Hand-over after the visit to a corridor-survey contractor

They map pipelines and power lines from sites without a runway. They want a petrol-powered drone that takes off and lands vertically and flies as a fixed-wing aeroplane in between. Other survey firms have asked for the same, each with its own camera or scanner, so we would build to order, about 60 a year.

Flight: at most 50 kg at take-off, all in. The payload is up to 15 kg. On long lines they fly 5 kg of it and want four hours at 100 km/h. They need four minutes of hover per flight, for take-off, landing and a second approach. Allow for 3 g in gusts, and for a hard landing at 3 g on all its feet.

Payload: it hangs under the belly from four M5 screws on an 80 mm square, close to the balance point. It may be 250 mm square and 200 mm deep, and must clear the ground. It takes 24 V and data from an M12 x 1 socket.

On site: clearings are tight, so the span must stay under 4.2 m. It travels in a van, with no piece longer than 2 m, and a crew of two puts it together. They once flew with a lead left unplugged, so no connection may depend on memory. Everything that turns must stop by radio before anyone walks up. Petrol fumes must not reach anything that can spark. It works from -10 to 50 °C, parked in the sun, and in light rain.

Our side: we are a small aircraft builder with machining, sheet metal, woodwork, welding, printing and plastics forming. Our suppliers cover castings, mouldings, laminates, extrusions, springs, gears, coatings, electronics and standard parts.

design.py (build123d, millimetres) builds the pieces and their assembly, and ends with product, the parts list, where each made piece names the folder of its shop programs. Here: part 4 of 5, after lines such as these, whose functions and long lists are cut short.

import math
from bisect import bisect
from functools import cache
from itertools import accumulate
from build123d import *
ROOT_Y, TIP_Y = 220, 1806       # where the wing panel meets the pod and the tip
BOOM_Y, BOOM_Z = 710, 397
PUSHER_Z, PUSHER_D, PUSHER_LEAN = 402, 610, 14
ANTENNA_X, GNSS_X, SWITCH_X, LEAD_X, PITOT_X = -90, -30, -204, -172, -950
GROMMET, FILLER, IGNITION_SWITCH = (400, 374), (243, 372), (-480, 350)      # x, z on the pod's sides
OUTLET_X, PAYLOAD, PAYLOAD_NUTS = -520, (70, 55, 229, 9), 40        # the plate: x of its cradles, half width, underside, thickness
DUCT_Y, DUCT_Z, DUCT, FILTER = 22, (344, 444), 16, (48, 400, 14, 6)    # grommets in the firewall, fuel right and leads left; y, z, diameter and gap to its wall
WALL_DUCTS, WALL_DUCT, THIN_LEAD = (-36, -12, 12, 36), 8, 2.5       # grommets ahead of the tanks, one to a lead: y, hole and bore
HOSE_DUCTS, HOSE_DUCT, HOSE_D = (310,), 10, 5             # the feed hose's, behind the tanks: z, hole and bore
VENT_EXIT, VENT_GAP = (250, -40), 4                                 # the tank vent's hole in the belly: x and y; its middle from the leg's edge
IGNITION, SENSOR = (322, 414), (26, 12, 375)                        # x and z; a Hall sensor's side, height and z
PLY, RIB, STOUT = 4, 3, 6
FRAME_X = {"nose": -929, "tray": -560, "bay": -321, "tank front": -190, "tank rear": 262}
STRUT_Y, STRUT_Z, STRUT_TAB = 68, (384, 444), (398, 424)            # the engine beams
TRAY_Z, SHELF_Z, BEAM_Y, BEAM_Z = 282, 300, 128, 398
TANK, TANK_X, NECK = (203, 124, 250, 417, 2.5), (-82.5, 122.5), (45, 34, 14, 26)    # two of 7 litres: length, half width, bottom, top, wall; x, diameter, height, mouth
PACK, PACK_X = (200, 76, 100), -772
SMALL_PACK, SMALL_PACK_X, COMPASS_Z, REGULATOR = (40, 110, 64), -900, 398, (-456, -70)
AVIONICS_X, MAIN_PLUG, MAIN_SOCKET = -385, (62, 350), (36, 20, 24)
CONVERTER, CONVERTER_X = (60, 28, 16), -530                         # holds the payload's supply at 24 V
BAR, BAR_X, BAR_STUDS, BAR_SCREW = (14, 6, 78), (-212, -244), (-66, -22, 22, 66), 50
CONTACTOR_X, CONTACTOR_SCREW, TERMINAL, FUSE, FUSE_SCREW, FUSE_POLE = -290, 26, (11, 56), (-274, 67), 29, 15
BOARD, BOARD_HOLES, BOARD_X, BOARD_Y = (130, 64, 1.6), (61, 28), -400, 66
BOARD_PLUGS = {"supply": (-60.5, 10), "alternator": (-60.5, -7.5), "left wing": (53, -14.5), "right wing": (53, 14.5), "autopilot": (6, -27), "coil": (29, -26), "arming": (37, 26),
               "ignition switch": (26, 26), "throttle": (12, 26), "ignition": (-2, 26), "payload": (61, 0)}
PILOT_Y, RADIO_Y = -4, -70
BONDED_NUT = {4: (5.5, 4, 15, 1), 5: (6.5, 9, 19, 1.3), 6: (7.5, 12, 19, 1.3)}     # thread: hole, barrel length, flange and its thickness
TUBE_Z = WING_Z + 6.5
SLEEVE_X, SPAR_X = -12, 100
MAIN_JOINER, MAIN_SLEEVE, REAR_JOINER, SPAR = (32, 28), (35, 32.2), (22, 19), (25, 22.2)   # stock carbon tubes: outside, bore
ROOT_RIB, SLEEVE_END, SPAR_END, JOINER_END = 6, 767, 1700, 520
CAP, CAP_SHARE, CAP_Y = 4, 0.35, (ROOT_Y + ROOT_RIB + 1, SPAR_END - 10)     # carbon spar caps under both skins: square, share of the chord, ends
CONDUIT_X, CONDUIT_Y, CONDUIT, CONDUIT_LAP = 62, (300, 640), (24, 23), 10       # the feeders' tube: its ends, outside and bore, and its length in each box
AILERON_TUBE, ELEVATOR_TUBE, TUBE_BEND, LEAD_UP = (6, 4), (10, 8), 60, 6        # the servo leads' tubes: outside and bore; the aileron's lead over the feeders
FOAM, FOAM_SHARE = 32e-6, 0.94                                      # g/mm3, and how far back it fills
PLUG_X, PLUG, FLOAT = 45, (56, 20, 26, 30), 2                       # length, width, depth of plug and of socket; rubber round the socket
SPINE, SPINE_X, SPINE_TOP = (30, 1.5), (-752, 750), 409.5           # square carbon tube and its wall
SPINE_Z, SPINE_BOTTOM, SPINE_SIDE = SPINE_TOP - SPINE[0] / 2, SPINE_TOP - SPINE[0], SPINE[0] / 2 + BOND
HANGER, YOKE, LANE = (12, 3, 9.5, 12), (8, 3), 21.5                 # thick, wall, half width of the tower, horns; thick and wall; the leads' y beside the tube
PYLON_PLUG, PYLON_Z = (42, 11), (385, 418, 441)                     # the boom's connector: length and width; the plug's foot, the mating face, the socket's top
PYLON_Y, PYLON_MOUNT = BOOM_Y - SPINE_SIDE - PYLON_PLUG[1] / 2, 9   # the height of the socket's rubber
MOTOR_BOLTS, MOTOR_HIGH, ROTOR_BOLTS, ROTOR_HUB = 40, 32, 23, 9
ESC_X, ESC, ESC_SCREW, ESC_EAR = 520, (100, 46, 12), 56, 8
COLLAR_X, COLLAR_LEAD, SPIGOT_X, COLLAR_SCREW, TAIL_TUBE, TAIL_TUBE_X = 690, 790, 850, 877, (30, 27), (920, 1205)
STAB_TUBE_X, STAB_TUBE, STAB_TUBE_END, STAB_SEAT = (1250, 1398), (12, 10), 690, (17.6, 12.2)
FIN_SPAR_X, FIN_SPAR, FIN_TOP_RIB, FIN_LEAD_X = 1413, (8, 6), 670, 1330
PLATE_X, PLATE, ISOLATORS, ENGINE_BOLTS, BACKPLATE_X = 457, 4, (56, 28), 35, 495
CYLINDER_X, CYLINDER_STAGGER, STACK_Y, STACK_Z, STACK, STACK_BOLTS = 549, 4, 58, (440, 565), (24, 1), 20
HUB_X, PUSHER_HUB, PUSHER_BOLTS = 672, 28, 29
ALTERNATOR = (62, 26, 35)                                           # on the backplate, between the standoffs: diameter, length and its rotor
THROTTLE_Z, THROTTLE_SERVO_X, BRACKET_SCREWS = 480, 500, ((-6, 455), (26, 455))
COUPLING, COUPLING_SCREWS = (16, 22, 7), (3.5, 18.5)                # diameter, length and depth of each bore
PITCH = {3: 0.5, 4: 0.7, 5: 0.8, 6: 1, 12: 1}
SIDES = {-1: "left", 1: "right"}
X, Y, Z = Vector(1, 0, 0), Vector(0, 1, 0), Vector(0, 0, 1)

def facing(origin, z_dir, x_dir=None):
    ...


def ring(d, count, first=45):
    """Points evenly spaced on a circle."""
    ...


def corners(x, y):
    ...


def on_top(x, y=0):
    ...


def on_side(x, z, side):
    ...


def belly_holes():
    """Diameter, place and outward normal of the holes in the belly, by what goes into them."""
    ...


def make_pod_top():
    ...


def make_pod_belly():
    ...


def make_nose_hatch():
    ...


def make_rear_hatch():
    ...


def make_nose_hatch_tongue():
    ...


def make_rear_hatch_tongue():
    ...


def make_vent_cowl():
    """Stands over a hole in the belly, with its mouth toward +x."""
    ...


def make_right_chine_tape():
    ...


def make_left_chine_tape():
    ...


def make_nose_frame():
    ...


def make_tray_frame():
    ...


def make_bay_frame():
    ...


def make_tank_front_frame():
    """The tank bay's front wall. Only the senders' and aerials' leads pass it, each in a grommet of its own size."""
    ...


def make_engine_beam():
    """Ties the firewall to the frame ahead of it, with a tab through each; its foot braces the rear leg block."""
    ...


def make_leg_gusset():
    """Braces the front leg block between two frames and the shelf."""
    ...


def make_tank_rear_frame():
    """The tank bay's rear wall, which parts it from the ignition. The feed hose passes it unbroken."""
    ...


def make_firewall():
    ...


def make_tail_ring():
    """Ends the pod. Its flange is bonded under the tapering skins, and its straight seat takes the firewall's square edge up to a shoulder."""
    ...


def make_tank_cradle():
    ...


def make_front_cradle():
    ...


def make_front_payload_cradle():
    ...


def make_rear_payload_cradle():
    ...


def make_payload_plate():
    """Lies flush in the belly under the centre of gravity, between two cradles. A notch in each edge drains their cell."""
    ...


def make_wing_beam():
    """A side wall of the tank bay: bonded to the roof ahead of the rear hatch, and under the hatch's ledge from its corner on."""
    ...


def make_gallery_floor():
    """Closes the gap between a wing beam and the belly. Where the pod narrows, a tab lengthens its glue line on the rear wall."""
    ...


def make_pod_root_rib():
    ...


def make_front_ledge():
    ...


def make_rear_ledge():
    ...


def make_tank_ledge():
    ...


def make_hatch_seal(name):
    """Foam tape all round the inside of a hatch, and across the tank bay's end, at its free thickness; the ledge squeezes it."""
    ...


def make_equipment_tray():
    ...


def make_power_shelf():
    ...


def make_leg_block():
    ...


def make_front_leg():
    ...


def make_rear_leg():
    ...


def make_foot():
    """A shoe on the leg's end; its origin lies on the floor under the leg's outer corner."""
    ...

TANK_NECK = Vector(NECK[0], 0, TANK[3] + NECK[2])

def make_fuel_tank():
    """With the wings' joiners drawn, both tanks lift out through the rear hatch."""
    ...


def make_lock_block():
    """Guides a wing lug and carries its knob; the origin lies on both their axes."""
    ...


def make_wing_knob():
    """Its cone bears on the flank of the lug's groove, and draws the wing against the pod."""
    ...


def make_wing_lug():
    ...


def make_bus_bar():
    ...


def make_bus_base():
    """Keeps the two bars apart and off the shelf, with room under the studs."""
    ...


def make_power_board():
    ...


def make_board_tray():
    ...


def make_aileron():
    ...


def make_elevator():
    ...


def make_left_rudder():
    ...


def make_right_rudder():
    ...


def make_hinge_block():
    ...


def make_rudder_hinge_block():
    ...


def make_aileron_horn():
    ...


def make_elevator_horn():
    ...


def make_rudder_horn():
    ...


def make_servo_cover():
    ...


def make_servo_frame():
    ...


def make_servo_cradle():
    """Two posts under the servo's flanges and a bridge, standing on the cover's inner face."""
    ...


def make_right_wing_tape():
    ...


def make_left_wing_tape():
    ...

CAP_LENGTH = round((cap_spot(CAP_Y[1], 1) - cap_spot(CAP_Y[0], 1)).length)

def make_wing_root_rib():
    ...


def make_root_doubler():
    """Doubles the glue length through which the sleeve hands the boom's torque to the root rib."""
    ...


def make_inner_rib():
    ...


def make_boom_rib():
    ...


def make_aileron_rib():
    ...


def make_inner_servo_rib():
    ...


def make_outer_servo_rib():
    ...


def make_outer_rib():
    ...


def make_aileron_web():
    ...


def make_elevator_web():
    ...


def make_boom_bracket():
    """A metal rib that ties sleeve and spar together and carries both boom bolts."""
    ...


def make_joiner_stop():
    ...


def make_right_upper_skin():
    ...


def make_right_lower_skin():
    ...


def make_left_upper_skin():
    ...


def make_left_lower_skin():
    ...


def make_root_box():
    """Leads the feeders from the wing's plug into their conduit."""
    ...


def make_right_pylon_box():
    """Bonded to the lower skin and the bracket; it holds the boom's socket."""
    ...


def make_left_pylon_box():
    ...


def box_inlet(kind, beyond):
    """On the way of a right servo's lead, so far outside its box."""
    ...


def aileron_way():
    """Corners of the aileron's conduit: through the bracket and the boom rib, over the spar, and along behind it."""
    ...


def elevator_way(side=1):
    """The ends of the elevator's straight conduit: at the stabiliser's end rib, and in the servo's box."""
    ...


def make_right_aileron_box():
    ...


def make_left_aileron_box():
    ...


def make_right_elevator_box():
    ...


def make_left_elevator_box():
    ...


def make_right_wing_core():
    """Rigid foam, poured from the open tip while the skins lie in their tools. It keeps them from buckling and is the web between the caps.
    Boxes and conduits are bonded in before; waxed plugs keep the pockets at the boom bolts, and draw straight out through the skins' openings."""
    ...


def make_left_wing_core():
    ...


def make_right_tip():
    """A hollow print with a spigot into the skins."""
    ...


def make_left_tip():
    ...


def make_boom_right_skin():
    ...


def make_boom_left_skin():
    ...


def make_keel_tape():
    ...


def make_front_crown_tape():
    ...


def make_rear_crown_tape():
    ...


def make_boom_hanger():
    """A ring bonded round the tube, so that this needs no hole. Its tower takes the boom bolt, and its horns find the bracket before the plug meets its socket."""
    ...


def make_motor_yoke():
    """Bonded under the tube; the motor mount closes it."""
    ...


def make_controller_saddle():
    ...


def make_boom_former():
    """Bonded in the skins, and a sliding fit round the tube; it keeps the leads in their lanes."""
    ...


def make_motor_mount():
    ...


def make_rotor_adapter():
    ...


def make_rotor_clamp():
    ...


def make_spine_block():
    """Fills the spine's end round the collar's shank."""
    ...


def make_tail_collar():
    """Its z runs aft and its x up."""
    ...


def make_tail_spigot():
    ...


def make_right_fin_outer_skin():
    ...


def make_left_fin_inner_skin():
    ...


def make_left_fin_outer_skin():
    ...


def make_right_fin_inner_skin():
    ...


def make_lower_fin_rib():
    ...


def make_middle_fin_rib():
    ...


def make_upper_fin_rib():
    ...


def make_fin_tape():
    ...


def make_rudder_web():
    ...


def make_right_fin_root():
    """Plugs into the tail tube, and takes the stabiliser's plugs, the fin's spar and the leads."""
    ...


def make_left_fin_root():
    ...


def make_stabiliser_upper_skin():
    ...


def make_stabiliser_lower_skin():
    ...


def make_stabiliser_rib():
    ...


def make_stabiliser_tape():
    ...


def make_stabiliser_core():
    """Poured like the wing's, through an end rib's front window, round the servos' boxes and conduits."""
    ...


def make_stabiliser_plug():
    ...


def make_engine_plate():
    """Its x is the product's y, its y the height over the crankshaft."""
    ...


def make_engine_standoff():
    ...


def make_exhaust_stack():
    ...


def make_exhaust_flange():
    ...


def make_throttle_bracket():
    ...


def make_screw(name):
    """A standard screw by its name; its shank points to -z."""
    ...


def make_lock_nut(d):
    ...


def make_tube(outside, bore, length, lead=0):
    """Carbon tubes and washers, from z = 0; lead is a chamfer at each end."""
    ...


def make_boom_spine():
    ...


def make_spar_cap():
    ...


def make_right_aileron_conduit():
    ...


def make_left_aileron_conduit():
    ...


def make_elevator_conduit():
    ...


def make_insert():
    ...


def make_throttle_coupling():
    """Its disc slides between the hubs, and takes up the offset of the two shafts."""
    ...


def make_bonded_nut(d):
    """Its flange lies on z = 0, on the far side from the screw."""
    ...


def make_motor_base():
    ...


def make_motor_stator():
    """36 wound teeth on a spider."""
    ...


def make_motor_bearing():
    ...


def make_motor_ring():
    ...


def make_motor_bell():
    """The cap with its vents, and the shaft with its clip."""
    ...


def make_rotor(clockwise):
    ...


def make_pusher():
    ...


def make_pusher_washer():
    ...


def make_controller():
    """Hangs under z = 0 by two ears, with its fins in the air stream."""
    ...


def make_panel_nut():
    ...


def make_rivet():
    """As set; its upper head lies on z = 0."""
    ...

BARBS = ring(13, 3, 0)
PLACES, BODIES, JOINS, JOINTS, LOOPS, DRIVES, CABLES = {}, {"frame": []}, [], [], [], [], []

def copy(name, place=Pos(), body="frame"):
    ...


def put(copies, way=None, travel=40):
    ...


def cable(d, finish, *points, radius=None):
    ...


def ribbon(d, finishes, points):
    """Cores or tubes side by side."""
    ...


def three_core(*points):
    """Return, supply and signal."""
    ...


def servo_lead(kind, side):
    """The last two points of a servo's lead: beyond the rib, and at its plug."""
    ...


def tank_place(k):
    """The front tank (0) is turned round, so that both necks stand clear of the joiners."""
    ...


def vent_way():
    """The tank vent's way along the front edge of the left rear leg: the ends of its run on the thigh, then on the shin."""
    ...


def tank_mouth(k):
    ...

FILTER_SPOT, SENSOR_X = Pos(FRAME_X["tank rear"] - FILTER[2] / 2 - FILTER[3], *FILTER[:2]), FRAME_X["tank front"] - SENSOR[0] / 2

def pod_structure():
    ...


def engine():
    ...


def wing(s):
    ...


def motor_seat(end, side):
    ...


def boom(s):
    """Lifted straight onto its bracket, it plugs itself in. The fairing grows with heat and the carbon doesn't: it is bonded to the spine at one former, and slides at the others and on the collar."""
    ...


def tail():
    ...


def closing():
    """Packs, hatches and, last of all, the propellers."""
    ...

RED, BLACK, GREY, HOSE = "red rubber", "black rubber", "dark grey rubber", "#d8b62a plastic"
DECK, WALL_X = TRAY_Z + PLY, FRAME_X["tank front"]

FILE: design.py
def board_plug(name, high):
    """A lead's first two points: on the board, and over it."""
    return [(BOARD_X + BOARD_PLUGS[name][0], BOARD_Y + BOARD_PLUGS[name][1], z) for z in (DECK + 10 + BOARD[2], high)]


def through_wall(k):
    return [(WALL_X + x, WALL_DUCTS[k], DUCT_Z[1]) for x in (-24, 18)]


def over_sleeves(y):
    """Along a gallery, over the main sleeve."""
    return [(-60, y, 461), (SLEEVE_X + 20, y, 461)]


def left_gallery(k):
    """The way of an engine lead, from ahead of the tank bay to behind it; k is its place in the bundle."""
    y = 3.4 * k
    return [(-250, -28, 446 + y), (-228 - y, -116, 448), (-186, -166 - y, 440), (-150, -167 - y, 441), *over_sleeves(-167 - y), (SPAR_X, -167 - y, 457), (170, -167 - y, 442),
            (250, -150 - y, 437), (280 + y, -146 - y, 436)]


def lift_wiring(s):
    """One side's pack, feeders and controllers."""
    run = lambda d, finish, *points: cable(d, finish, *[(x, s * y, z) for x, y, z in points])
    lug, bay, (y, z) = SHELF_Z + PLY + 27 + BAR[1], FRAME_X["bay"], MAIN_PLUG
    for finish, k in ((RED, -8), (BLACK, 8)):
        run(9, finish, (PACK_X + PACK[0] / 2, y + 0.6 * k - 8, z + 20), (-560, y + 0.6 * k - 8, z + 20), (-420, y + 0.6 * k, z + 12), (bay - 50, y + k, z), (bay - 20, y + k, z))
    fuse, post = lambda k, level: (FUSE[0], FUSE[1] + k * FUSE_POLE, level), SHELF_Z + PLY + TERMINAL[1] + 19 + s
    run(9, RED, (bay + MAIN_SOCKET[2], y - 8, z), fuse(-1, z), fuse(-1, SHELF_Z + PLY + 22))
    run(9, RED, fuse(1, SHELF_Z + PLY + 22), fuse(1, 428), (CONTACTOR_X + 12 * s, -TERMINAL[0] * s, 428), (CONTACTOR_X + 12 * s, -TERMINAL[0] * s, post))
    run(9, RED, (CONTACTOR_X + 12 * s, TERMINAL[0] * s, post), (CONTACTOR_X + 12 * s, TERMINAL[0] * s, 410 - 5 * s), (BAR_X[1], 34, 410 - 5 * s), (BAR_X[1], 34, lug))
    run(9, BLACK, (bay + MAIN_SOCKET[2], y + 8, z), (bay + 62, y + 4, z), (bay + 66, 56, z + 40), (BAR_X[0], 34, z + 40), (BAR_X[0], 34, lug))
    run(2, GREY, (bay + MAIN_SOCKET[2], y - 16, z), (bay + 35, y - 16, z), (bay + 35, 27, z), (bay - 4, 18, z), (AVIONICS_X + 42, 16, z), (AVIONICS_X + 42, 16, DECK + 33))     # from the sensing pins
    back, end, ring_top = ROOT_Y - PLUG[3], BAR[2], SENSOR[2] + SENSOR[1]
    run(9, RED, (BAR_X[1], end, lug), (BAR_X[1], end, 430), (-218, 157, 432), (-150, 158, 434), over_sleeves(151)[0], (PLUG_X - 18, 151, 461), (PLUG_X - 18, back - 12, TUBE_Z), (PLUG_X - 18, back, TUBE_Z))
    run(9, BLACK, (BAR_X[0], end, lug), (BAR_X[0], end, lug + 8), (SENSOR_X, end, SENSOR[2] - 10), (SENSOR_X, end, 434), (SENSOR_X - 4, 149, 436), (-130, 143, 438),
        over_sleeves(141.5)[0], (PLUG_X + 18, 141.5, 461), (PLUG_X + 18, back - 14, TUBE_Z), (PLUG_X + 18, back, TUBE_Z))
    start, low, side = ROOT_Y + PLUG[2], TUBE_Z - 3, PYLON_Y - PYLON_PLUG[1] / 2
    for finish, k, lane in ((RED, -1, 397.5), (BLACK, 1, 390.5)):
        run(9, finish, (PLUG_X + 18 * k, start, TUBE_Z), (PLUG_X + 18 * k, start + 8, TUBE_Z), (CONDUIT_X + 4.7 * k, CONDUIT_Y[0] - 6, low), (CONDUIT_X + 4.7 * k, CONDUIT_Y[1] + 6, low),
            (CONDUIT_X + 13 * k, side - 12, low), (CONDUIT_X + 13 * k, side, low))
        for e in SIDES:
            shoulder = e * (ESC_X - 20 - 12 * k)
            run(6.5, finish, (CONDUIT_X + e * PYLON_PLUG[0] / 2, BOOM_Y - LANE, lane), (shoulder - e * 40, BOOM_Y - LANE, lane), (shoulder, BOOM_Y - ESC[1] / 2 + 3.5, SPINE_BOTTOM))
    for e in SIDES:
        base, hang, level = (motor_seat(e, s) * Pos(0, -36, 0)).position, 322 if (e, s) == (-1, 1) else 352, SPINE_BOTTOM - 6.5
        run(7, BLACK, (e * (ESC_X + ESC[0] / 2), BOOM_Y - 10, level), (e * 592, BOOM_Y - 10, level), (e * 625, BOOM_Y - 12, hang), (base.X, BOOM_Y - 16, hang),
            (base.X, BOOM_Y - 52, hang + 8), (base.X, BOOM_Y - 44, 400), (base.X, BOOM_Y - 40, base.Z))
    face = SENSOR_X - SENSOR[0] / 2
    run(2.5, GREY, (face, end + 8, ring_top - 4), (face - 14, end + 12, ring_top - 2), (bay + 20, 96, 400), (bay - 20, 80, 400), (AVIONICS_X + 34, s * PILOT_Y + 8, 380), (AVIONICS_X + 34, s * PILOT_Y + 8, DECK + 33))
    for finish, x, k in ((RED, BAR_X[1] + 3, 0), (BLACK, BAR_X[0] - 3, 4)):      # the sensor's voltage taps, crimped into the lugs with the feeders
        run(1.2, finish, (x, end - 4, lug), (x, end - 5, lug + 14), (face - 8, end - 8, SENSOR[2] + 7 - k), (face, end - 8, SENSOR[2] + 7 - k))


def signal_wiring(s):
    """One side's leads to controllers and servos."""
    run = lambda d, finish, *points: cable(d, finish, *[(x, s * y, z) for x, y, z in points])
    start, bay, lane = ROOT_Y + PLUG[2], FRAME_X["bay"], BOOM_Y + LANE
    cable(5, GREY, *board_plug(SIDES[s] + " wing", 420), (bay + 4, 56 if s > 0 else 30, 420), (-250, s * 46, 440), (-222, s * 100, 456), (-190, s * 141, 452), (-140, s * 161, 452), over_sleeves(s * 160)[0],
          (PLUG_X + 3, s * 160, 461), (PLUG_X + 3, s * 182, TUBE_Z), (PLUG_X + 3, s * (ROOT_Y - PLUG[3]), TUBE_Z))
    high, side = TUBE_Z + LEAD_UP, PYLON_Y - PYLON_PLUG[1] / 2
    run(5, GREY, (PLUG_X + 1, start, TUBE_Z), (PLUG_X + 1, start + 8, TUBE_Z), (CONDUIT_X - 3.5, CONDUIT_Y[0] - 16, high - 1), (CONDUIT_X - 3.5, CONDUIT_Y[1] + 14, high - 1),
        (CONDUIT_X, side - 8, TUBE_Z - 1), (CONDUIT_X, side, TUBE_Z - 1))
    way = [(PLUG_X + 6, start, TUBE_Z + 2), (PLUG_X + 6, start + 8, TUBE_Z + 2), (CONDUIT_X + 1.5, CONDUIT_Y[0] - 16, high), (CONDUIT_X + 1.5, CONDUIT_Y[1], high), (CONDUIT_X, PYLON_Y, high), *aileron_way()[1:-1]]
    cable(3, GREY, *[(x, s * y, z) for x, y, z in (*way, box_inlet("aileron", -6))], servo_lead("aileron", s)[1], radius=TUBE_BEND)
    for e in SIDES:
        run(2.5, GREY, (CONDUIT_X + e * PYLON_PLUG[0] / 2, BOOM_Y - 20, 403.5), (e * (ESC_X - 10), BOOM_Y - 20, 403.5), (e * (ESC_X + 30), BOOM_Y - 20, 394), (e * (ESC_X + 30), BOOM_Y - 20, SPINE_BOTTOM))
    back, over = CONDUIT_X + PYLON_PLUG[0] / 2, SPINE_TOP + 2.5
    run(4, GREY, (back, BOOM_Y - 18.5, over), (back + 14, BOOM_Y - 18.5, over), (back + 46, lane, over), (back + 70, lane, BOOM_Z), (590, lane, BOOM_Z), (620, lane + 4, BOOM_Z),
        (745, lane + 4, BOOM_Z), (COLLAR_LEAD - 20, BOOM_Y + 20, BOOM_Z), (COLLAR_LEAD, BOOM_Y, BOOM_Z), (SPIGOT_X - 22, BOOM_Y, BOOM_Z))
    for kind, k in (("rudder", 2), ("elevator", -2)):
        first, near = [(x, s * (BOOM_Y + k), z) for x, z in ((SPIGOT_X + 18, BOOM_Z), (1229, BOOM_Z), (1229, 422))], servo_lead(kind, s)
        if kind == "rudder":
            three_core(*first, (near[0].X, near[0].Y, 422), near[1])
        else:
            three_core(*first, (1300, s * (BOOM_Y + k), 422), (1312, s * (BOOM_Y + 5), BOOM_Z), (FIN_LEAD_X, s * (BOOM_Y + 5), BOOM_Z), (FIN_LEAD_X, s * (BOOM_Y - 5), BOOM_Z))
            three_core((FIN_LEAD_X, s * (BOOM_Y - 23), BOOM_Z), *elevator_way(s), near[1])


def pod_wiring():
    bay, pilot, crown, holes = FRAME_X["bay"], DECK + 20, DECK + 33, belly_holes()
    inner = lambda name, depth: holes[name][1] - holes[name][2] * depth
    under = lambda x, depth: on_top(x)[0] - Z * depth
    cable(4, RED, (SMALL_PACK_X + 15, SMALL_PACK[1] / 2, DECK + 30), (SMALL_PACK_X + 15, 88, DECK + 30), (-500, 88, DECK + 40), *board_plug("supply", DECK + 50)[::-1])
    cable(4, RED, (*REGULATOR, DECK + 14), (*REGULATOR, DECK + 56), *board_plug("alternator", DECK + 56)[::-1])
    cable(4, GREY, (AVIONICS_X, PILOT_Y, crown), (AVIONICS_X, PILOT_Y, DECK + 55), *board_plug("autopilot", DECK + 55)[::-1])
    cable(3, GREY, (AVIONICS_X, PILOT_Y - 22, pilot), (AVIONICS_X, RADIO_Y + 21, DECK + 12))
    cable(2.5, GREY, (FRAME_X["nose"] - 4, 0, COMPASS_Z - 12), (FRAME_X["nose"] - 4, 0, 372), (-908, 20, 370), (-892, 84, 362), (-838, 86, 350), (-560, 90, 345), (-480, 20, 345), (AVIONICS_X - 30, PILOT_Y, 345), (AVIONICS_X - 30, PILOT_Y, crown))
    cable(2.5, BLACK, *board_plug("coil", 335), (bay - 16, 0, 335), (CONTACTOR_X - 20, 0, 335))
    cable(2.5, BLACK, *board_plug("arming", 430), (bay - 10, 10, 430), (-250, 6, 444), (SWITCH_X, 0, 460), under(SWITCH_X, 8))
    cable(2.5, BLACK, *board_plug("ignition switch", 335), (IGNITION_SWITCH[0] + 20, 104, 340), inner("Ignition switch", 40), inner("Ignition switch", 16))
    tray = [inner("Payload socket", 16), inner("Payload socket", 34), (OUTLET_X, 28, 272), (OUTLET_X, 28, 330)]
    level, side = DECK + CONVERTER[2] / 2, CONVERTER[1] / 2
    cable(3, RED, *tray[:3], (OUTLET_X, 28, level), (OUTLET_X, side, level))
    cable(3, RED, (CONVERTER_X - 10, side, level), (CONVERTER_X - 10, 32, level), (CONVERTER_X - 10, 32, 330), *board_plug("payload", 330)[::-1])
    cable(3, GREY, *[Vector(p) - X * 3 for p in tray], (AVIONICS_X - 40, PILOT_Y + 8, 336), (AVIONICS_X - 40, PILOT_Y + 8, crown))
    cable(THIN_LEAD, BLACK, (AVIONICS_X + 32, RADIO_Y, DECK + 10), (bay - 14, RADIO_Y, DECK + 10), (bay - 14, -32, DECK + 24), (bay - 14, -20, 410), (-250, -12, 444), *through_wall(1), (-160, -6, 474), (ANTENNA_X - 16, 0, 474), under(ANTENNA_X, 10))
    cable(THIN_LEAD, BLACK, under(GNSS_X, -3) - X * 27, under(ANTENNA_X, -3) + Y * 12, under(LEAD_X + 24, -7), under(LEAD_X, -13), under(LEAD_X, 20), *through_wall(2)[::-1], (-260, 4, 440), (AVIONICS_X + 20, PILOT_Y, 400), (AVIONICS_X + 20, PILOT_Y, crown))
    ignition, high = lambda x, y, z: (IGNITION[0] + x, -STRUT_Y - STOUT - y, IGNITION[1] + z), DUCT_Z[1]
    ahead = lambda name, k: [*board_plug(name, 408 + 4 * k), (bay + 6, 10, 408 + 4 * k), *left_gallery(k)]
    cable(2, GREY, ignition(-32, 20, 0), ignition(-46, 22, 2), *left_gallery(0)[::-1], (AVIONICS_X + 10, PILOT_Y - 8, 400), (AVIONICS_X + 10, PILOT_Y - 8, crown))
    cable(3, BLACK, *ahead("ignition", 1), ignition(-48, 12, 10), ignition(-32, 12, 10))
    three_core(*ahead("throttle", 2), (300, -70, 452), (390, -DUCT_Y - 2, high), (453, -DUCT_Y - 2, high), (453, 10, 464), (453, 10, THROTTLE_Z), (THROTTLE_SERVO_X - 38, 10, THROTTLE_Z))
    cable(3, BLACK, (BACKPLATE_X - ALTERNATOR[1], -10, PUSHER_Z + 12), (449, -10, PUSHER_Z + 12), (449, 2 - DUCT_Y, high), (390, 2 - DUCT_Y, high), (310, -70, 452), *left_gallery(3)[::-1],
          (bay - 10, -40, 400), (REGULATOR[0] + 20, -60, 380), (REGULATOR[0] + 20, -60, DECK + 14))
    for k, (duct, way) in enumerate(((3, [(-150, WALL_DUCTS[3], 460)]), (0, [(130, WALL_DUCTS[0], 467), (-130, WALL_DUCTS[0], 467)]))):
        cable(THIN_LEAD, GREY, tank_mouth(k) + Z * 11, tank_mouth(k) + Z * 30, *way, *through_wall(duct)[::-1], (-250, 20 - 40 * k, 440),
              (AVIONICS_X + 7 + 3 * k, PILOT_Y + 8, 400), (AVIONICS_X + 7 + 3 * k, PILOT_Y + 8, crown))
    for s, start in ((-1, [ignition(32, 17, 8), ignition(56, 17, 8)]), (1, [ignition(32, 8, -6), ignition(52, 8, -6), ignition(52, 8, -46), (385, 0, 360)])):
        point, normal = on_side(*GROMMET, s)
        cap = Vector(CYLINDER_X + s * CYLINDER_STAGGER - 42, s * 136.5, PUSHER_Z)
        cable(5, "#8a8a86 plastic", *start, point - normal * 24, point + normal * 28, cap - X * 34 - Z * 14, cap)
    cable(2.5, BLACK, ignition(32, 16, -16), ignition(42, 16, -16), ignition(42, 16, -56), (405, -DUCT_Y, DUCT_Z[0]), (470, -DUCT_Y, DUCT_Z[0]), (590, -10, 352), (606, -6, 378))
    ribbon(2.5, ("clear", "clear"), [inner("Airspeed probe", 8), inner("Airspeed probe", 56), (-918, -30, 362), (-896, -82, 360), (-850, -84, 350), (-500, -84, 330), (-470, PILOT_Y, pilot), (AVIONICS_X - 47, PILOT_Y, pilot)])


def plumbing():
    """The tanks are in series, and the front one empties first; its third barb is capped."""
    (low, high), (_, point, normal) = DUCT_Z, belly_holes()["Filler valve"]
    _, hole, out = belly_holes()["Vent hose grommet"]
    (draw, _, vent), (feed, fill, link) = ([(tank_place(k) * Pos(TANK_NECK + (x, y, 14))).position for x, y in BARBS] for k in (0, 1))
    (x, y, z), rise = FILTER_SPOT.position, Z * 22
    cable(HOSE_D, HOSE, feed, feed + rise, (x, y, 460), (x, y, z + 23))
    cable(HOSE_D, HOSE, (x, y, z - 23), (x, y, 360), (x - 16, DUCT_Y, HOSE_DUCTS[0]), (300, DUCT_Y, HOSE_DUCTS[0]), (390, DUCT_Y, low), (460, DUCT_Y, low), (476, 36, low), (476, 56, 352),
          (476, 74, PUSHER_Z), (492, 54, 464), (514, 21, THROTTLE_Z - 2), (CYLINDER_X - 12, 21, THROTTLE_Z - 2))
    cable(HOSE_D, HOSE, fill, fill + rise + Z * 6, (200, 60, 464), (236, 84, 450), point - normal * 50, point - normal * 16)
    cable(HOSE_D, HOSE, link, link + rise, (100, -14, 467), (-80, -14, 467), draw + rise, draw)
    cable(HOSE_D, HOSE, vent, vent + rise, (-80, DUCT_Y, 467), (SPAR_X, DUCT_Y, 467), (150, DUCT_Y, high), (200, DUCT_Y, high), (VENT_EXIT[0] - 6, VENT_EXIT[1], high),
          hole - out * 24, hole + out * 24, *vent_way())
    for barb, middle in zip((draw, feed), TANK_X):
        cable(HOSE_D, HOSE, barb - Z * 24, barb - Z * 70 + Y * 14, (middle, 14, TANK[2] + 10))


def lay_out():
    order = pod_structure() + engine()
    order.append(put([copy(name, facing((x, -y, TUBE_Z), Y)) for name, x, y in (("Main joiner", SLEEVE_X, SLEEVE_END - 0.5), ("Rear joiner", SPAR_X, JOINER_END))], Y, 1020))
    order += wing(-1) + wing(1) + boom(-1) + boom(1) + tail() + closing()
    for s in SIDES:
        lift_wiring(s)
        signal_wiring(s)
    pod_wiring()
    plumbing()
    return order


# ---- Parts lists
PAINT = "#c4c8cd paint"
MOTOR, ENGINE = "brushless outrunner motor 90 mm 170 rpm/V 12S 5.6 kW", "two-stroke flat twin petrol aero motor 110 cm3 8.3 kW with a 120 W alternator"
SERVO = "sealed brushless servo 24 V 1 A 3.5 N m 0.11 s per 60 degrees with metal gears and arm"
LATCH = "self-locking spring draw latch"
MADE = [
    ("PET", PAINT, ["Pod top", "Pod belly"]),       # stands petrol, which ABS and polycarbonate don't
    ("ABS", PAINT, ["Nose hatch", "Left upper skin", "Left lower skin", "Right upper skin", "Right lower skin", "Boom left skin", "Boom right skin",
        "Left fin inner skin", "Left fin outer skin", "Right fin inner skin", "Right fin outer skin", "Stabiliser upper skin", "Stabiliser lower skin"]),
    ("plywood", "birch", ["Nose frame", "Tray frame", "Bay frame", "Tank front frame", "Tank rear frame", "Front cradle", "Front payload cradle", "Rear payload cradle", "Tank cradle",
        "Root doubler", "Wing beam", "Gallery floor", "Engine beam", "Leg gusset",
        "Pod root rib", "Equipment tray", "Power shelf", "Wing root rib", "Inner rib", "Boom rib", "Aileron rib", "Inner servo rib", "Outer servo rib", "Outer rib",
        "Joiner stop", "Lower fin rib", "Middle fin rib", "Upper fin rib", "Stabiliser rib"]),
    ("plywood", PAINT, ["Aileron web", "Elevator web", "Rudder web", "Payload plate"]),
    ("plywood", "black paint", ["Firewall"]),
    ("ash", "black paint", ["Leg block"]),
    ("cedar", PAINT, ["Aileron", "Elevator", "Left rudder", "Right rudder"]),
    ("cedar", "cedar", ["Hinge block", "Rudder hinge block"]),
    ("PA12", PAINT, ["Rear hatch", "Tail ring", "Left tip", "Right tip", "Vent cowl"]),
    ("PA12", "white plastic", ["Left fin root", "Right fin root", "Spine block", "Lock block", "Bus base", "Board tray", "Servo frame", "Front ledge", "Rear ledge", "Tank ledge", "Controller saddle",
        "Boom former", "Nose hatch tongue", "Rear hatch tongue", "Root box", "Left pylon box", "Right pylon box", "Left aileron box", "Right aileron box", "Left elevator box", "Right elevator box"]),
    ("PA12", "black plastic", ["Foot", "Servo cradle", "Aileron horn", "Elevator horn", "Rudder horn", "Throttle bracket"]),
    ("aluminium 7075-T6", "black anodised aluminium", ["Wing knob"]),
    ("HDPE", "white plastic", ["Fuel tank"]),
    ("aluminium 7075-T6", "black paint", ["Front leg", "Rear leg"]),
    ("aluminium 6061-T6", "aluminium", ["Wing lug", "Boom bracket", "Boom hanger", "Motor yoke", "Tail collar", "Tail spigot", "Stabiliser plug", "Exhaust stack", "Exhaust flange"]),
    ("aluminium 6061-T6", "black anodised aluminium", ["Pusher washer", "Rotor adapter", "Rotor clamp", "Engine plate", "Engine standoff"]),
    ("aluminium 6061-T6", PAINT, ["Motor mount", "Servo cover"]),
    ("copper", "copper", ["Bus bar"]),
    ("FR4", "green plastic", ["Power board"]),
]
SCREWS = {"Servo screw": "TAPPING 2.2x9.5", "Cover screw": "TAPPING 2.2x6.5", "Tapping screw": "TAPPING 2.9x9.5", "Bar screw": "TAPPING 2.9x13",
          "Controller screw": "TAPPING 2.9x9.5", "Bracket screw": "ISO7380 M4x8", "Link screw": "ISO7380 M3x12", "Set screw": "ISO4026 M3x4",
          "Motor screw": "ISO7380 M4x10", "Button screw": "ISO7380 M4x10", "Rotor screw": "ISO4762 M4x45", "Mount screw": "ISO7380 M4x12",
          "Exhaust screw": "ISO4762 M5x12", "Pusher bolt": "ISO4762 M5x45", "Front fin screw": "ISO7380 M5x35", "Rear fin screw": "ISO7380 M5x30",
          "Leg bolt": "ISO4762 M6x30", "Lug screw": "ISO7380 M6x10", "Isolator screw": "ISO7380 M6x12", "Engine bolt": "ISO4762 M6x45",
          "Front boom bolt": "ISO4762 M6x35", "Rear boom bolt": "ISO4762 M6x30", "Terminal screw": "ISO7380 M6x12", "Latch screw": "TAPPING 2.2x6.5"}
CARBON = {"Main joiner": (*MAIN_JOINER, 2 * SLEEVE_END - 1), "Rear joiner": (*REAR_JOINER, 2 * JOINER_END), "Centre sleeve": (*MAIN_SLEEVE, ROOT_Y - BEAM_Y),
          "Centre rear sleeve": (*SPAR, ROOT_Y - BEAM_Y), "Wing sleeve": (*MAIN_SLEEVE, SLEEVE_END - ROOT_Y), "Wing spar": (*SPAR, SPAR_END - ROOT_Y),
          "Tail tube": (*TAIL_TUBE, TAIL_TUBE_X[1] - TAIL_TUBE_X[0]), "Stabiliser tube": (*STAB_TUBE, 2 * STAB_TUBE_END),
          "Fin spar": (*FIN_SPAR, FIN_TOP_RIB + RIB - BOOM_Z + 10)}
CORES = {"Left wing core": make_left_wing_core, "Right wing core": make_right_wing_core, "Stabiliser core": make_stabiliser_core}
TAPES = {"Left wing tape": make_left_wing_tape, "Right wing tape": make_right_wing_tape, "Stabiliser tape": make_stabiliser_tape, "Fin tape": make_fin_tape,
         "Left chine tape": make_left_chine_tape, "Right chine tape": make_right_chine_tape, "Keel tape": make_keel_tape, "Front crown tape": make_front_crown_tape, "Rear crown tape": make_rear_crown_tape}


def tapped(d, spots, start, end, male=False):
    return [{"male": male, "d": d, "pitch": PITCH[d], "from": [x, y, start], "to": [x, y, end]} for x, y in spots]


def unit(name, finish, grams, material=None, threads=None):
    return {key: value for key, value in dict(bought=name, finish=finish, grams=grams, material=material, threads=threads).items() if value}


def bonded_nut(d, grams):
    return unit(f"flanged bonding nut M{d}", "zinc steel", grams, "mild steel S235", tapped(d, [(0, 0)], -BONDED_NUT[d][1], BONDED_NUT[d][3]))

def parts_list():
    pieces = {name: {"folder": name.lower().replace(" ", "_"), "material": material, "finish": finish} for material, finish, names in MADE for name in names}
    pieces["Wing knob"]["threads"] = tapped(6, [(0, 0)], 0, 15, True)
    pieces |= {name: {"bought": standard} for name, standard in SCREWS.items()}
    pieces |= {name: unit(f"carbon tube {d} x {bore} x {length:g}" + ", wound at 45 degrees" * (name == "Wing sleeve"), "#26262a plastic", round(1.55e-3 * math.pi / 4 * (d * d - bore * bore) * length), "carbon fibre")
               for name, (d, bore, length) in CARBON.items()}
    pieces |= {name: unit("two-part rigid polyurethane foam resin 32 kg/m3", "#e3d9a8 plastic", round(FOAM * make().volume), "rigid polyurethane") for name, make in CORES.items()}
    pieces |= {name: unit("woven glass tape in epoxy resin", "#cfd6c4 plastic", round(1.7e-3 * make().volume, 1), "glass fibre") for name, make in TAPES.items()}
    pieces |= {f"{side} aileron conduit": unit(f"flexible nylon tube 6 x 4, for the {side.lower()} wing", "white plastic", 11, "PA12") | {"flexible": True} for side in ("Left", "Right")}
    neck = tapped(12, [(0, 0)], 0, -10, True)
    return pieces | {
        "Boom spine": unit(f"square carbon tube {SPINE[0]} x {SPINE[0]} x {SPINE[1]}, {SPINE_X[1] - SPINE_X[0]} long", "#26262a plastic", round(1.55e-3 * make_boom_spine().volume), "carbon fibre"),
        "Spar cap": unit(f"pultruded carbon bar {CAP} x {CAP} x {CAP_LENGTH}", "#26262a plastic", round(1.55e-3 * CAP * CAP * CAP_LENGTH), "carbon fibre"),
        "Feeder conduit": unit("glass-fibre tube 24 x 23", "#cfd6c4 plastic", 23, "glass fibre"),
        "Elevator conduit": unit("nylon tube 10 x 8", "white plastic", 8, "PA12"),
        "Lead sleeve": unit("rubber cable sleeve 5 x 4", "black rubber", 0.1, "rubber NBR"),
        "Knob insert": {"bought": "INSERT M6x8"},
        "Panel nut": {"bought": "ISO4035 M12x1"},
        "Keeper rivet": {"bought": "RIVET 2.5x3"},
        "Lock nut": {"bought": "ISO7040 M6"},
        "Link nut": {"bought": "ISO10511 M3"},
        "Washer": unit("wide washer M6 x 18", "zinc steel", 3, "mild steel S235"),
        "Safety washer": unit("ribbed safety washer M6", "zinc steel", 0.3, "spring steel"),
        "Shelf nut": bonded_nut(4, 2),
        "Leg nut": bonded_nut(6, 4),
        "Payload nut": bonded_nut(5, 4),
        "Hatch seal": unit("self-adhesive closed-cell EPDM foam tape 8 x 3", "black foam", 7, "foam"),
        "Rear hatch seal": unit("self-adhesive closed-cell NBR foam tape 8 x 3", "black foam", 6, "foam"),
        "Fin washer": unit("wide washer M5 x 18", "aluminium", 1, "aluminium 6061-T6"),
        "Motor base": unit(MOTOR, "black anodised aluminium", 80, threads=tapped(4, ring(MOTOR_BOLTS, 4), 0, 7)),
        "Motor stator": unit(MOTOR, "copper", 330),
        "Motor bearing": unit(MOTOR, "steel", 10),
        "Motor ring": unit(MOTOR, "black anodised aluminium", 135),
        "Motor bell": unit(MOTOR, "#c27a3e paint", 85, threads=tapped(4, ring(ROTOR_BOLTS, 4), MOTOR_HIGH, 23)),
        "Motor controller": unit("brushless motor controller 12S 180 A on a heat sink, with plug-in signal and phase leads", "aluminium", 200),
        "Clockwise rotor": unit("carbon propeller 30 x 10 in, clockwise", "#7c7d85 plastic", 105),
        "Anticlockwise rotor": unit("carbon propeller 30 x 10 in, anticlockwise", "#7c7d85 plastic", 105),
        "Pusher": unit("laminated pusher propeller 24 x 12 in", "#96692c paint", 170, "beech"),
        "Crankcase": unit(ENGINE, "aluminium", 640, threads=tapped(6, corners(ENGINE_BOLTS, ENGINE_BOLTS), BACKPLATE_X, BACKPLATE_X + 9)),
        "Crankshaft": unit(ENGINE, "#b0202a paint", 720, threads=tapped(5, ring(PUSHER_BOLTS, 6, 0), HUB_X, HUB_X - 16)),
        "Cylinder": unit(ENGINE, "aluminium", 420, threads=tapped(5, [(s * STACK_BOLTS, STACK_Y) for s in SIDES], STACK_Z[0] - 1 - PUSHER_Z, STACK_Z[0] - 11 - PUSHER_Z)),
        "Alternator stator": unit(ENGINE, "black anodised aluminium", 130),
        "Alternator rotor": unit(ENGINE, "steel", 55),
        "Plug cap": unit(ENGINE, "#7a2630 plastic", 35),
        "Reed block": unit(ENGINE, "#b0202a paint", 70),
        "Carburettor": unit(ENGINE, "dark grey paint", 130),
        "Throttle shaft": unit(ENGINE, "brass", 15),
        "Exhaust gasket": unit("graphite exhaust gasket", "dark grey paint", 2),
        "Isolator": unit("rubber bobbin mount 20 x 20 M6, stud and hole", "black rubber", 18, threads=tapped(6, [(0, 0)], 20, 11) + tapped(6, [(0, 0)], 0, -20, True)),
        "Ignition unit": unit("potted twin CDI ignition unit 8 V 1.2 A with screened leads and a speed output", "aluminium", 150),
        "Servo": unit(SERVO, "black plastic", 62),
        "Servo arm": unit(SERVO, "black anodised aluminium", 8),
        "Throttle servo": unit("digital throttle servo 8 V 0.9 N m", "black plastic", 45),
        "Throttle servo output": unit("digital throttle servo 8 V 0.9 N m", "steel", 3),
        "Aileron pushrod": unit("adjustable M3 pushrod with two ball links, for the aileron", "steel", 7),
        "Elevator pushrod": unit("adjustable M3 pushrod with two ball links, for the elevator", "steel", 7),
        "Rudder pushrod": unit("adjustable M3 pushrod with two ball links, for the rudder", "steel", 7),
        "Hinge fork": unit("pinned point hinge 4 mm", "white plastic", 0.4, "PA6"),
        "Hinge tongue": unit("pinned point hinge 4 mm", "white plastic", 0.3, "PA6"),
        "Plug": unit("keyed blind-mate plug, 2 x 250 A and 12 signal pins", "black plastic", 30),
        "Socket": unit("keyed blind-mate socket, 2 x 250 A and 12 signal pins", "black plastic", 35),
        "Socket mount": unit("rubber float mount for the blind-mate socket", "black rubber", 2, "rubber EPDM"),
        "Pylon plug": unit("keyed blind-mate plug, 2 x 250 A and 10 signal pins, with leads both ways", "black plastic", 28),
        "Pylon socket": unit("keyed right-angle blind-mate socket, 2 x 250 A and 10 signal pins", "black plastic", 24),
        "Pylon mount": unit("rubber float mount for the right-angle socket", "black rubber", 5, "rubber EPDM"),
        "Servo plug": unit("keyed sealed plug, 3 pins 3 A", "black plastic", 1, "PA6"),
        "Servo socket": unit("keyed sealed socket, 3 pins 3 A", "black plastic", 1.5),
        "Tail plug": unit("keyed round blind-mate plug, 6 pins 5 A", "black plastic", 5),
        "Tail socket": unit("keyed round blind-mate socket with a flange, 6 pins 5 A", "black plastic", 6),
        "Main plug": unit("keyed anti-spark battery plug, 2 poles 250 A and 2 bridged sensing pins", "#d8b62a plastic", 18),
        "Main socket": unit("keyed anti-spark battery socket, 2 poles 250 A and 2 sensing pins", "#d8b62a plastic", 17),
        "Lift fuse": unit("bolt-down fuse 58 V 200 A in a covered holder", "black plastic", 35),
        "Cable lug": unit("upright copper ring lug M6 for 25 mm2", "tin", 10, "copper"),
        "Contactor": unit("sealed DC contactor 500 A with timed pre-charge, coil 24 V 2 W", "black plastic", 210, threads=tapped(6, [(0, s * TERMINAL[0]) for s in SIDES], TERMINAL[1], TERMINAL[1] - 10)),
        "Lift pack": unit("lithium polymer pack 12S 44.4 V 12 Ah 25 C with protection and thermistor", "#2a3550 plastic", 2900),
        "Avionics pack": unit("lithium pack 6S 22.2 V 6 Ah with protection and thermistor", "#2a3550 plastic", 530),
        "Alternator regulator": unit("three-phase rectifier and regulator 26 V 5 A", "black anodised aluminium", 60),
        "Payload converter": unit("sealed DC converter, 18 to 36 V in, 24 V 2 A out", "black anodised aluminium", 45),
        "Current sensor": unit("Hall current and voltage sensor 250 A 60 V with fused taps, supply 5 V", "black plastic", 14),
        "Fuel sender": unit("capacitive fuel level probe 5 V, 175 long", "aluminium", 10),
        "Compass": unit("three-axis compass module 5 V", "black plastic", 6),
        "Ignition switch": unit("sealed latching ignition switch 24 V 2 A, M12 x 1", "black plastic", 9, threads=neck),
        "Payload socket": unit("sealed payload socket M12 x 1, 8 pins 2 A", "black plastic", 10, threads=neck),
        "Tank strap": unit("hook-and-loop webbing strap 20 mm, for the tank", "black fabric", 20, "fabric"),
        "Pack strap": unit("hook-and-loop webbing strap 20 mm, for the pack", "black fabric", 14, "fabric"),
        "Small strap": unit("hook-and-loop webbing strap 20 mm, for the avionics pack", "black fabric", 10, "fabric"),
        "Autopilot": unit("autopilot 5 V with triple inertial sensors, barometer and airspeed sensor", "#d9731f plastic", 80),
        "Damper": unit("self-adhesive foam damper 10 x 8", "black foam", 1, "foam"),
        "Data radio": unit("data radio 900 MHz 5 V 1 W", "black anodised aluminium", 55),
        "Antenna": unit("whip antenna 900 MHz on a bulkhead socket", "black plastic", 25),
        "GNSS receiver": unit("GNSS receiver 5 V", "black plastic", 45),
        "Arming switch": unit("sealed latching arming switch 24 V 2 A", "black plastic", 18),
        "Airspeed probe": unit("pitot-static probe", "aluminium", 10),
        "Latch": unit(LATCH, "stainless steel", 2),
        "Latch lever": unit(LATCH, "stainless steel", 2),
        "Latch keeper": unit("hooked latch keeper", "stainless steel", 2),
        "Grommet": unit("cable grommet for a 24 hole", "black rubber", 4, "rubber NBR"),
        "Firewall grommet": unit("cable grommet for a 16 hole in a 9 wall", "black rubber", 3, "rubber NBR"),
        "Wall grommet": unit("sealing grommet for a 2.5 lead and an 8 hole in a 4 wall", "black rubber", 0.6, "rubber NBR"),
        "Hose grommet": unit("sealing grommet for a 5 hose and a 10 hole in a 6 wall", "black rubber", 1, "rubber NBR"),
        "Lead grommet": unit("cable grommet for a 7 hole", "black rubber", 0.3, "rubber NBR"),
        "Filter clip": unit("bonded spring clip for 14", "black plastic", 1, "PA6"),
        "Hose clip": unit("bonded spring clip for 5", "black plastic", 0.2, "PA6"),
        "Vent hose grommet": unit("sealing grommet for a 5 hose and a 10 hole in a 1.3 wall", "black rubber", 0.5, "rubber NBR"),
        "Filler valve": unit("fuel filler valve M12 x 1 for 3.2 hose", "aluminium", 8, threads=neck),
        "Tank cap": unit("petrol tank screw cap 36 x 3 with FKM liner, three barbs and weighted pickup", "black plastic", 28),
        "Throttle coupling": unit("Oldham coupling 16 x 22, bores 6", "aluminium", 8,
                                  threads=[{"male": False, "d": 3, "pitch": PITCH[3], "from": [COUPLING[0] / 2, 0, z], "to": [3, 0, z]} for z in COUPLING_SCREWS]),
        "Fuel filter": unit("in-line fuel filter for 3.2 hose", "aluminium", 10),
    }


if __name__ == "__main__":
    ORDER = lay_out()
    assembly = Compound(children=[
        *[place * make_pod_top() for place in PLACES["Pod top"]],  # Pod top
        *[place * make_pod_belly() for place in PLACES["Pod belly"]],  # Pod belly
        *[place * make_nose_hatch() for place in PLACES["Nose hatch"]],  # Nose hatch
        *[place * make_left_upper_skin() for place in PLACES["Left upper skin"]],  # Left upper skin
        *[place * make_left_lower_skin() for place in PLACES["Left lower skin"]],  # Left lower skin
        *[place * make_right_upper_skin() for place in PLACES["Right upper skin"]],  # Right upper skin
        *[place * make_right_lower_skin() for place in PLACES["Right lower skin"]],  # Right lower skin
        *[place * make_boom_left_skin() for place in PLACES["Boom left skin"]],  # Boom left skin
        *[place * make_boom_right_skin() for place in PLACES["Boom right skin"]],  # Boom right skin
        *[place * make_left_fin_inner_skin() for place in PLACES["Left fin inner skin"]],  # Left fin inner skin
        *[place * make_left_fin_outer_skin() for place in PLACES["Left fin outer skin"]],  # Left fin outer skin
        *[place * make_right_fin_inner_skin() for place in PLACES["Right fin inner skin"]],  # Right fin inner skin
        *[place * make_right_fin_outer_skin() for place in PLACES["Right fin outer skin"]],  # Right fin outer skin
        *[place * make_stabiliser_upper_skin() for place in PLACES["Stabiliser upper skin"]],  # Stabiliser upper skin
        *[place * make_stabiliser_lower_skin() for place in PLACES["Stabiliser lower skin"]],  # Stabiliser lower skin
        *[place * make_nose_frame() for place in PLACES["Nose frame"]],  # Nose frame
        *[place * make_tray_frame() for place in PLACES["Tray frame"]],  # Tray frame
        *[place * make_bay_frame() for place in PLACES["Bay frame"]],  # Bay frame
        *[place * make_tank_front_frame() for place in PLACES["Tank front frame"]],  # Tank front frame
        *[place * make_tank_rear_frame() for place in PLACES["Tank rear frame"]],  # Tank rear frame
        *[place * make_front_cradle() for place in PLACES["Front cradle"]],  # Front cradle
        *[place * make_tank_cradle() for place in PLACES["Tank cradle"]],  # Tank cradle
        *[place * make_front_payload_cradle() for place in PLACES["Front payload cradle"]],  # Front payload cradle
        *[place * make_rear_payload_cradle() for place in PLACES["Rear payload cradle"]],  # Rear payload cradle
        *[place * make_payload_plate() for place in PLACES["Payload plate"]],  # Payload plate
        *[place * make_root_doubler() for place in PLACES["Root doubler"]],  # Root doubler
        *[place * make_wing_beam() for place in PLACES["Wing beam"]],  # Wing beam
        *[place * make_gallery_floor() for place in PLACES["Gallery floor"]],  # Gallery floor
        *[place * make_engine_beam() for place in PLACES["Engine beam"]],  # Engine beam
        *[place * make_leg_gusset() for place in PLACES["Leg gusset"]],  # Leg gusset
        *[place * make_pod_root_rib() for place in PLACES["Pod root rib"]],  # Pod root rib
        *[place * make_equipment_tray() for place in PLACES["Equipment tray"]],  # Equipment tray
        *[place * make_power_shelf() for place in PLACES["Power shelf"]],  # Power shelf
        *[place * make_wing_root_rib() for place in PLACES["Wing root rib"]],  # Wing root rib
        *[place * make_inner_rib() for place in PLACES["Inner rib"]],  # Inner rib
        *[place * make_boom_rib() for place in PLACES["Boom rib"]],  # Boom rib
        *[place * make_aileron_rib() for place in PLACES["Aileron rib"]],  # Aileron rib
        *[place * make_inner_servo_rib() for place in PLACES["Inner servo rib"]],  # Inner servo rib
        *[place * make_outer_servo_rib() for place in PLACES["Outer servo rib"]],  # Outer servo rib
        *[place * make_outer_rib() for place in PLACES["Outer rib"]],  # Outer rib
        *[place * make_joiner_stop() for place in PLACES["Joiner stop"]],  # Joiner stop
        *[place * make_boom_former() for place in PLACES["Boom former"]],  # Boom former
        *[place * make_lower_fin_rib() for place in PLACES["Lower fin rib"]],  # Lower fin rib
        *[place * make_middle_fin_rib() for place in PLACES["Middle fin rib"]],  # Middle fin rib
        *[place * make_upper_fin_rib() for place in PLACES["Upper fin rib"]],  # Upper fin rib
        *[place * make_stabiliser_rib() for place in PLACES["Stabiliser rib"]],  # Stabiliser rib
        *[place * make_aileron_web() for place in PLACES["Aileron web"]],  # Aileron web
        *[place * make_elevator_web() for place in PLACES["Elevator web"]],  # Elevator web
        *[place * make_rudder_web() for place in PLACES["Rudder web"]],  # Rudder web
        *[place * make_firewall() for place in PLACES["Firewall"]],  # Firewall
        *[place * make_leg_block() for place in PLACES["Leg block"]],  # Leg block
        *[place * make_aileron() for place in PLACES["Aileron"]],  # Aileron
        *[place * make_elevator() for place in PLACES["Elevator"]],  # Elevator
        *[place * make_left_rudder() for place in PLACES["Left rudder"]],  # Left rudder
        *[place * make_right_rudder() for place in PLACES["Right rudder"]],  # Right rudder
        *[place * make_hinge_block() for place in PLACES["Hinge block"]],  # Hinge block
        *[place * make_rudder_hinge_block() for place in PLACES["Rudder hinge block"]],  # Rudder hinge block
        *[place * make_rear_hatch() for place in PLACES["Rear hatch"]],  # Rear hatch
        *[place * make_tail_ring() for place in PLACES["Tail ring"]],  # Tail ring
        *[place * make_left_tip() for place in PLACES["Left tip"]],  # Left tip
        *[place * make_right_tip() for place in PLACES["Right tip"]],  # Right tip
        *[place * make_left_fin_root() for place in PLACES["Left fin root"]],  # Left fin root
        *[place * make_right_fin_root() for place in PLACES["Right fin root"]],  # Right fin root
        *[place * make_spine_block() for place in PLACES["Spine block"]],  # Spine block
        *[place * make_lock_block() for place in PLACES["Lock block"]],  # Lock block
        *[place * make_bus_base() for place in PLACES["Bus base"]],  # Bus base
        *[place * make_board_tray() for place in PLACES["Board tray"]],  # Board tray
        *[place * make_servo_frame() for place in PLACES["Servo frame"]],  # Servo frame
        *[place * make_front_ledge() for place in PLACES["Front ledge"]],  # Front ledge
        *[place * make_rear_ledge() for place in PLACES["Rear ledge"]],  # Rear ledge
        *[place * make_tank_ledge() for place in PLACES["Tank ledge"]],  # Tank ledge
        *[place * make_controller_saddle() for place in PLACES["Controller saddle"]],  # Controller saddle
        *[place * make_vent_cowl() for place in PLACES["Vent cowl"]],  # Vent cowl
        *[place * make_nose_hatch_tongue() for place in PLACES["Nose hatch tongue"]],  # Nose hatch tongue
        *[place * make_rear_hatch_tongue() for place in PLACES["Rear hatch tongue"]],  # Rear hatch tongue
        *[place * make_root_box() for place in PLACES["Root box"]],  # Root box
        *[place * make_left_pylon_box() for place in PLACES["Left pylon box"]],  # Left pylon box
        *[place * make_right_pylon_box() for place in PLACES["Right pylon box"]],  # Right pylon box
        *[place * make_left_aileron_box() for place in PLACES["Left aileron box"]],  # Left aileron box
        *[place * make_right_aileron_box() for place in PLACES["Right aileron box"]],  # Right aileron box
        *[place * make_left_elevator_box() for place in PLACES["Left elevator box"]],  # Left elevator box
        *[place * make_right_elevator_box() for place in PLACES["Right elevator box"]],  # Right elevator box
        *[place * make_foot() for place in PLACES["Foot"]],  # Foot
        *[place * make_servo_cradle() for place in PLACES["Servo cradle"]],  # Servo cradle
        *[place * make_aileron_horn() for place in PLACES["Aileron horn"]],  # Aileron horn
        *[place * make_elevator_horn() for place in PLACES["Elevator horn"]],  # Elevator horn
        *[place * make_rudder_horn() for place in PLACES["Rudder horn"]],  # Rudder horn
        *[place * make_throttle_bracket() for place in PLACES["Throttle bracket"]],  # Throttle bracket
        *[place * make_wing_knob() for place in PLACES["Wing knob"]],  # Wing knob
        *[place * make_fuel_tank() for place in PLACES["Fuel tank"]],  # Fuel tank
        *[place * make_front_leg() for place in PLACES["Front leg"]],  # Front leg
        *[place * make_rear_leg() for place in PLACES["Rear leg"]],  # Rear leg
        *[place * make_wing_lug() for place in PLACES["Wing lug"]],  # Wing lug
        *[place * make_boom_bracket() for place in PLACES["Boom bracket"]],  # Boom bracket
        *[place * make_boom_hanger() for place in PLACES["Boom hanger"]],  # Boom hanger
        *[place * make_motor_yoke() for place in PLACES["Motor yoke"]],  # Motor yoke
        *[place * make_boom_spine() for place in PLACES["Boom spine"]],  # Boom spine
        *[place * make_tail_collar() for place in PLACES["Tail collar"]],  # Tail collar
        *[place * make_tail_spigot() for place in PLACES["Tail spigot"]],  # Tail spigot
        *[place * make_stabiliser_plug() for place in PLACES["Stabiliser plug"]],  # Stabiliser plug
        *[place * make_throttle_coupling() for place in PLACES["Throttle coupling"]],  # Throttle coupling
        *[place * make_exhaust_stack() for place in PLACES["Exhaust stack"]],  # Exhaust stack
        *[place * make_exhaust_flange() for place in PLACES["Exhaust flange"]],  # Exhaust flange
        *[place * make_pusher_washer() for place in PLACES["Pusher washer"]],  # Pusher washer
        *[place * make_rotor_adapter() for place in PLACES["Rotor adapter"]],  # Rotor adapter
        *[place * make_rotor_clamp() for place in PLACES["Rotor clamp"]],  # Rotor clamp
        *[place * make_engine_plate() for place in PLACES["Engine plate"]],  # Engine plate
        *[place * make_engine_standoff() for place in PLACES["Engine standoff"]],  # Engine standoff
        *[place * make_motor_mount() for place in PLACES["Motor mount"]],  # Motor mount
        *[place * make_servo_cover() for place in PLACES["Servo cover"]],  # Servo cover
        *[place * make_bus_bar() for place in PLACES["Bus bar"]],  # Bus bar
        *[place * make_power_board() for place in PLACES["Power board"]],  # Power board
        *[place * make_screw(SCREWS["Servo screw"]) for place in PLACES["Servo screw"]],  # Servo screw
        *[place * make_screw(SCREWS["Cover screw"]) for place in PLACES["Cover screw"]],  # Cover screw
        *[place * make_screw(SCREWS["Tapping screw"]) for place in PLACES["Tapping screw"]],  # Tapping screw
        *[place * make_screw(SCREWS["Bar screw"]) for place in PLACES["Bar screw"]],  # Bar screw
        *[place * make_screw(SCREWS["Controller screw"]) for place in PLACES["Controller screw"]],  # Controller screw
        *[place * make_screw(SCREWS["Bracket screw"]) for place in PLACES["Bracket screw"]],  # Bracket screw
        *[place * make_screw(SCREWS["Link screw"]) for place in PLACES["Link screw"]],  # Link screw
        *[place * make_screw(SCREWS["Set screw"]) for place in PLACES["Set screw"]],  # Set screw
        *[place * make_screw(SCREWS["Motor screw"]) for place in PLACES["Motor screw"]],  # Motor screw
        *[place * make_screw(SCREWS["Button screw"]) for place in PLACES["Button screw"]],  # Button screw
        *[place * make_screw(SCREWS["Rotor screw"]) for place in PLACES["Rotor screw"]],  # Rotor screw
        *[place * make_screw(SCREWS["Mount screw"]) for place in PLACES["Mount screw"]],  # Mount screw
        *[place * make_screw(SCREWS["Exhaust screw"]) for place in PLACES["Exhaust screw"]],  # Exhaust screw
        *[place * make_screw(SCREWS["Pusher bolt"]) for place in PLACES["Pusher bolt"]],  # Pusher bolt
        *[place * make_screw(SCREWS["Front fin screw"]) for place in PLACES["Front fin screw"]],  # Front fin screw
        *[place * make_screw(SCREWS["Rear fin screw"]) for place in PLACES["Rear fin screw"]],  # Rear fin screw
        *[place * make_screw(SCREWS["Leg bolt"]) for place in PLACES["Leg bolt"]],  # Leg bolt
        *[place * make_screw(SCREWS["Lug screw"]) for place in PLACES["Lug screw"]],  # Lug screw
        *[place * make_screw(SCREWS["Isolator screw"]) for place in PLACES["Isolator screw"]],  # Isolator screw
        *[place * make_screw(SCREWS["Engine bolt"]) for place in PLACES["Engine bolt"]],  # Engine bolt
        *[place * make_screw(SCREWS["Front boom bolt"]) for place in PLACES["Front boom bolt"]],  # Front boom bolt
        *[place * make_screw(SCREWS["Rear boom bolt"]) for place in PLACES["Rear boom bolt"]],  # Rear boom bolt
        *[place * make_screw(SCREWS["Terminal screw"]) for place in PLACES["Terminal screw"]],  # Terminal screw
        *[place * make_screw(SCREWS["Latch screw"]) for place in PLACES["Latch screw"]],  # Latch screw
        *[place * make_lock_nut(6) for place in PLACES["Lock nut"]],  # Lock nut
        *[place * make_lock_nut(3) for place in PLACES["Link nut"]],  # Link nut
        *[place * make_panel_nut() for place in PLACES["Panel nut"]],  # Panel nut
        *[place * make_rivet() for place in PLACES["Keeper rivet"]],  # Keeper rivet
        *[place * make_insert() for place in PLACES["Knob insert"]],  # Knob insert
        *[place * make_tube(18, 6.4, 1.6) for place in PLACES["Washer"]],  # Washer
        *[place * make_tube(10, 6.4, 0.7) for place in PLACES["Safety washer"]],  # Safety washer
        *[place * make_bonded_nut(4) for place in PLACES["Shelf nut"]],  # Shelf nut
        *[place * make_bonded_nut(6) for place in PLACES["Leg nut"]],  # Leg nut
        *[place * make_bonded_nut(5) for place in PLACES["Payload nut"]],  # Payload nut
        *[place * make_hatch_seal("nose") for place in PLACES["Hatch seal"]],  # Hatch seal
        *[place * make_hatch_seal("rear") for place in PLACES["Rear hatch seal"]],  # Rear hatch seal
        *[place * make_tube(18, 5.3, 1.2) for place in PLACES["Fin washer"]],  # Fin washer
        *[place * make_tube(*CARBON["Main joiner"], 1) for place in PLACES["Main joiner"]],  # Main joiner
        *[place * make_tube(*CARBON["Rear joiner"], 0.8) for place in PLACES["Rear joiner"]],  # Rear joiner
        *[place * make_tube(*CARBON["Centre sleeve"]) for place in PLACES["Centre sleeve"]],  # Centre sleeve
        *[place * make_tube(*CARBON["Centre rear sleeve"]) for place in PLACES["Centre rear sleeve"]],  # Centre rear sleeve
        *[place * make_tube(*CARBON["Wing sleeve"]) for place in PLACES["Wing sleeve"]],  # Wing sleeve
        *[place * make_tube(*CARBON["Wing spar"]) for place in PLACES["Wing spar"]],  # Wing spar
        *[place * make_tube(*CARBON["Tail tube"]) for place in PLACES["Tail tube"]],  # Tail tube
        *[place * make_tube(*CARBON["Stabiliser tube"]) for place in PLACES["Stabiliser tube"]],  # Stabiliser tube
        *[place * make_tube(*CARBON["Fin spar"]) for place in PLACES["Fin spar"]],  # Fin spar
        *[place * make_spar_cap() for place in PLACES["Spar cap"]],  # Spar cap
        *[place * make_tube(*CONDUIT, CONDUIT_Y[1] - CONDUIT_Y[0]) for place in PLACES["Feeder conduit"]],  # Feeder conduit
        *[place * make_left_aileron_conduit() for place in PLACES["Left aileron conduit"]],  # Left aileron conduit
        *[place * make_right_aileron_conduit() for place in PLACES["Right aileron conduit"]],  # Right aileron conduit
        *[place * make_elevator_conduit() for place in PLACES["Elevator conduit"]],  # Elevator conduit
        *[place * make_tube(4.95, 4, 8) for place in PLACES["Lead sleeve"]],  # Lead sleeve
        *[place * make_left_wing_core() for place in PLACES["Left wing core"]],  # Left wing core
        *[place * make_right_wing_core() for place in PLACES["Right wing core"]],  # Right wing core
        *[place * make_stabiliser_core() for place in PLACES["Stabiliser core"]],  # Stabiliser core
        *[place * make_left_wing_tape() for place in PLACES["Left wing tape"]],  # Left wing tape
        *[place * make_right_wing_tape() for place in PLACES["Right wing tape"]],  # Right wing tape
        *[place * make_stabiliser_tape() for place in PLACES["Stabiliser tape"]],  # Stabiliser tape
        *[place * make_fin_tape() for place in PLACES["Fin tape"]],  # Fin tape
        *[place * make_left_chine_tape() for place in PLACES["Left chine tape"]],  # Left chine tape
        *[place * make_right_chine_tape() for place in PLACES["Right chine tape"]],  # Right chine tape
        *[place * make_keel_tape() for place in PLACES["Keel tape"]],  # Keel tape
        *[place * make_front_crown_tape() for place in PLACES["Front crown tape"]],  # Front crown tape
        *[place * make_rear_crown_tape() for place in PLACES["Rear crown tape"]],  # Rear crown tape
        *[place * make_motor_base() for place in PLACES["Motor base"]],  # Motor base
        *[place * make_motor_stator() for place in PLACES["Motor stator"]],  # Motor stator
        *[place * make_motor_bearing() for place in PLACES["Motor bearing"]],  # Motor bearing
        *[place * make_motor_ring() for place in PLACES["Motor ring"]],  # Motor ring
        *[place * make_motor_bell() for place in PLACES["Motor bell"]],  # Motor bell
        *[place * make_controller() for place in PLACES["Motor controller"]],  # Motor controller
        *[place * make_rotor(True) for place in PLACES["Clockwise rotor"]],  # Clockwise rotor
        *[place * make_rotor(False) for place in PLACES["Anticlockwise rotor"]],  # Anticlockwise rotor
        *[place * make_pusher() for place in PLACES["Pusher"]],  # Pusher
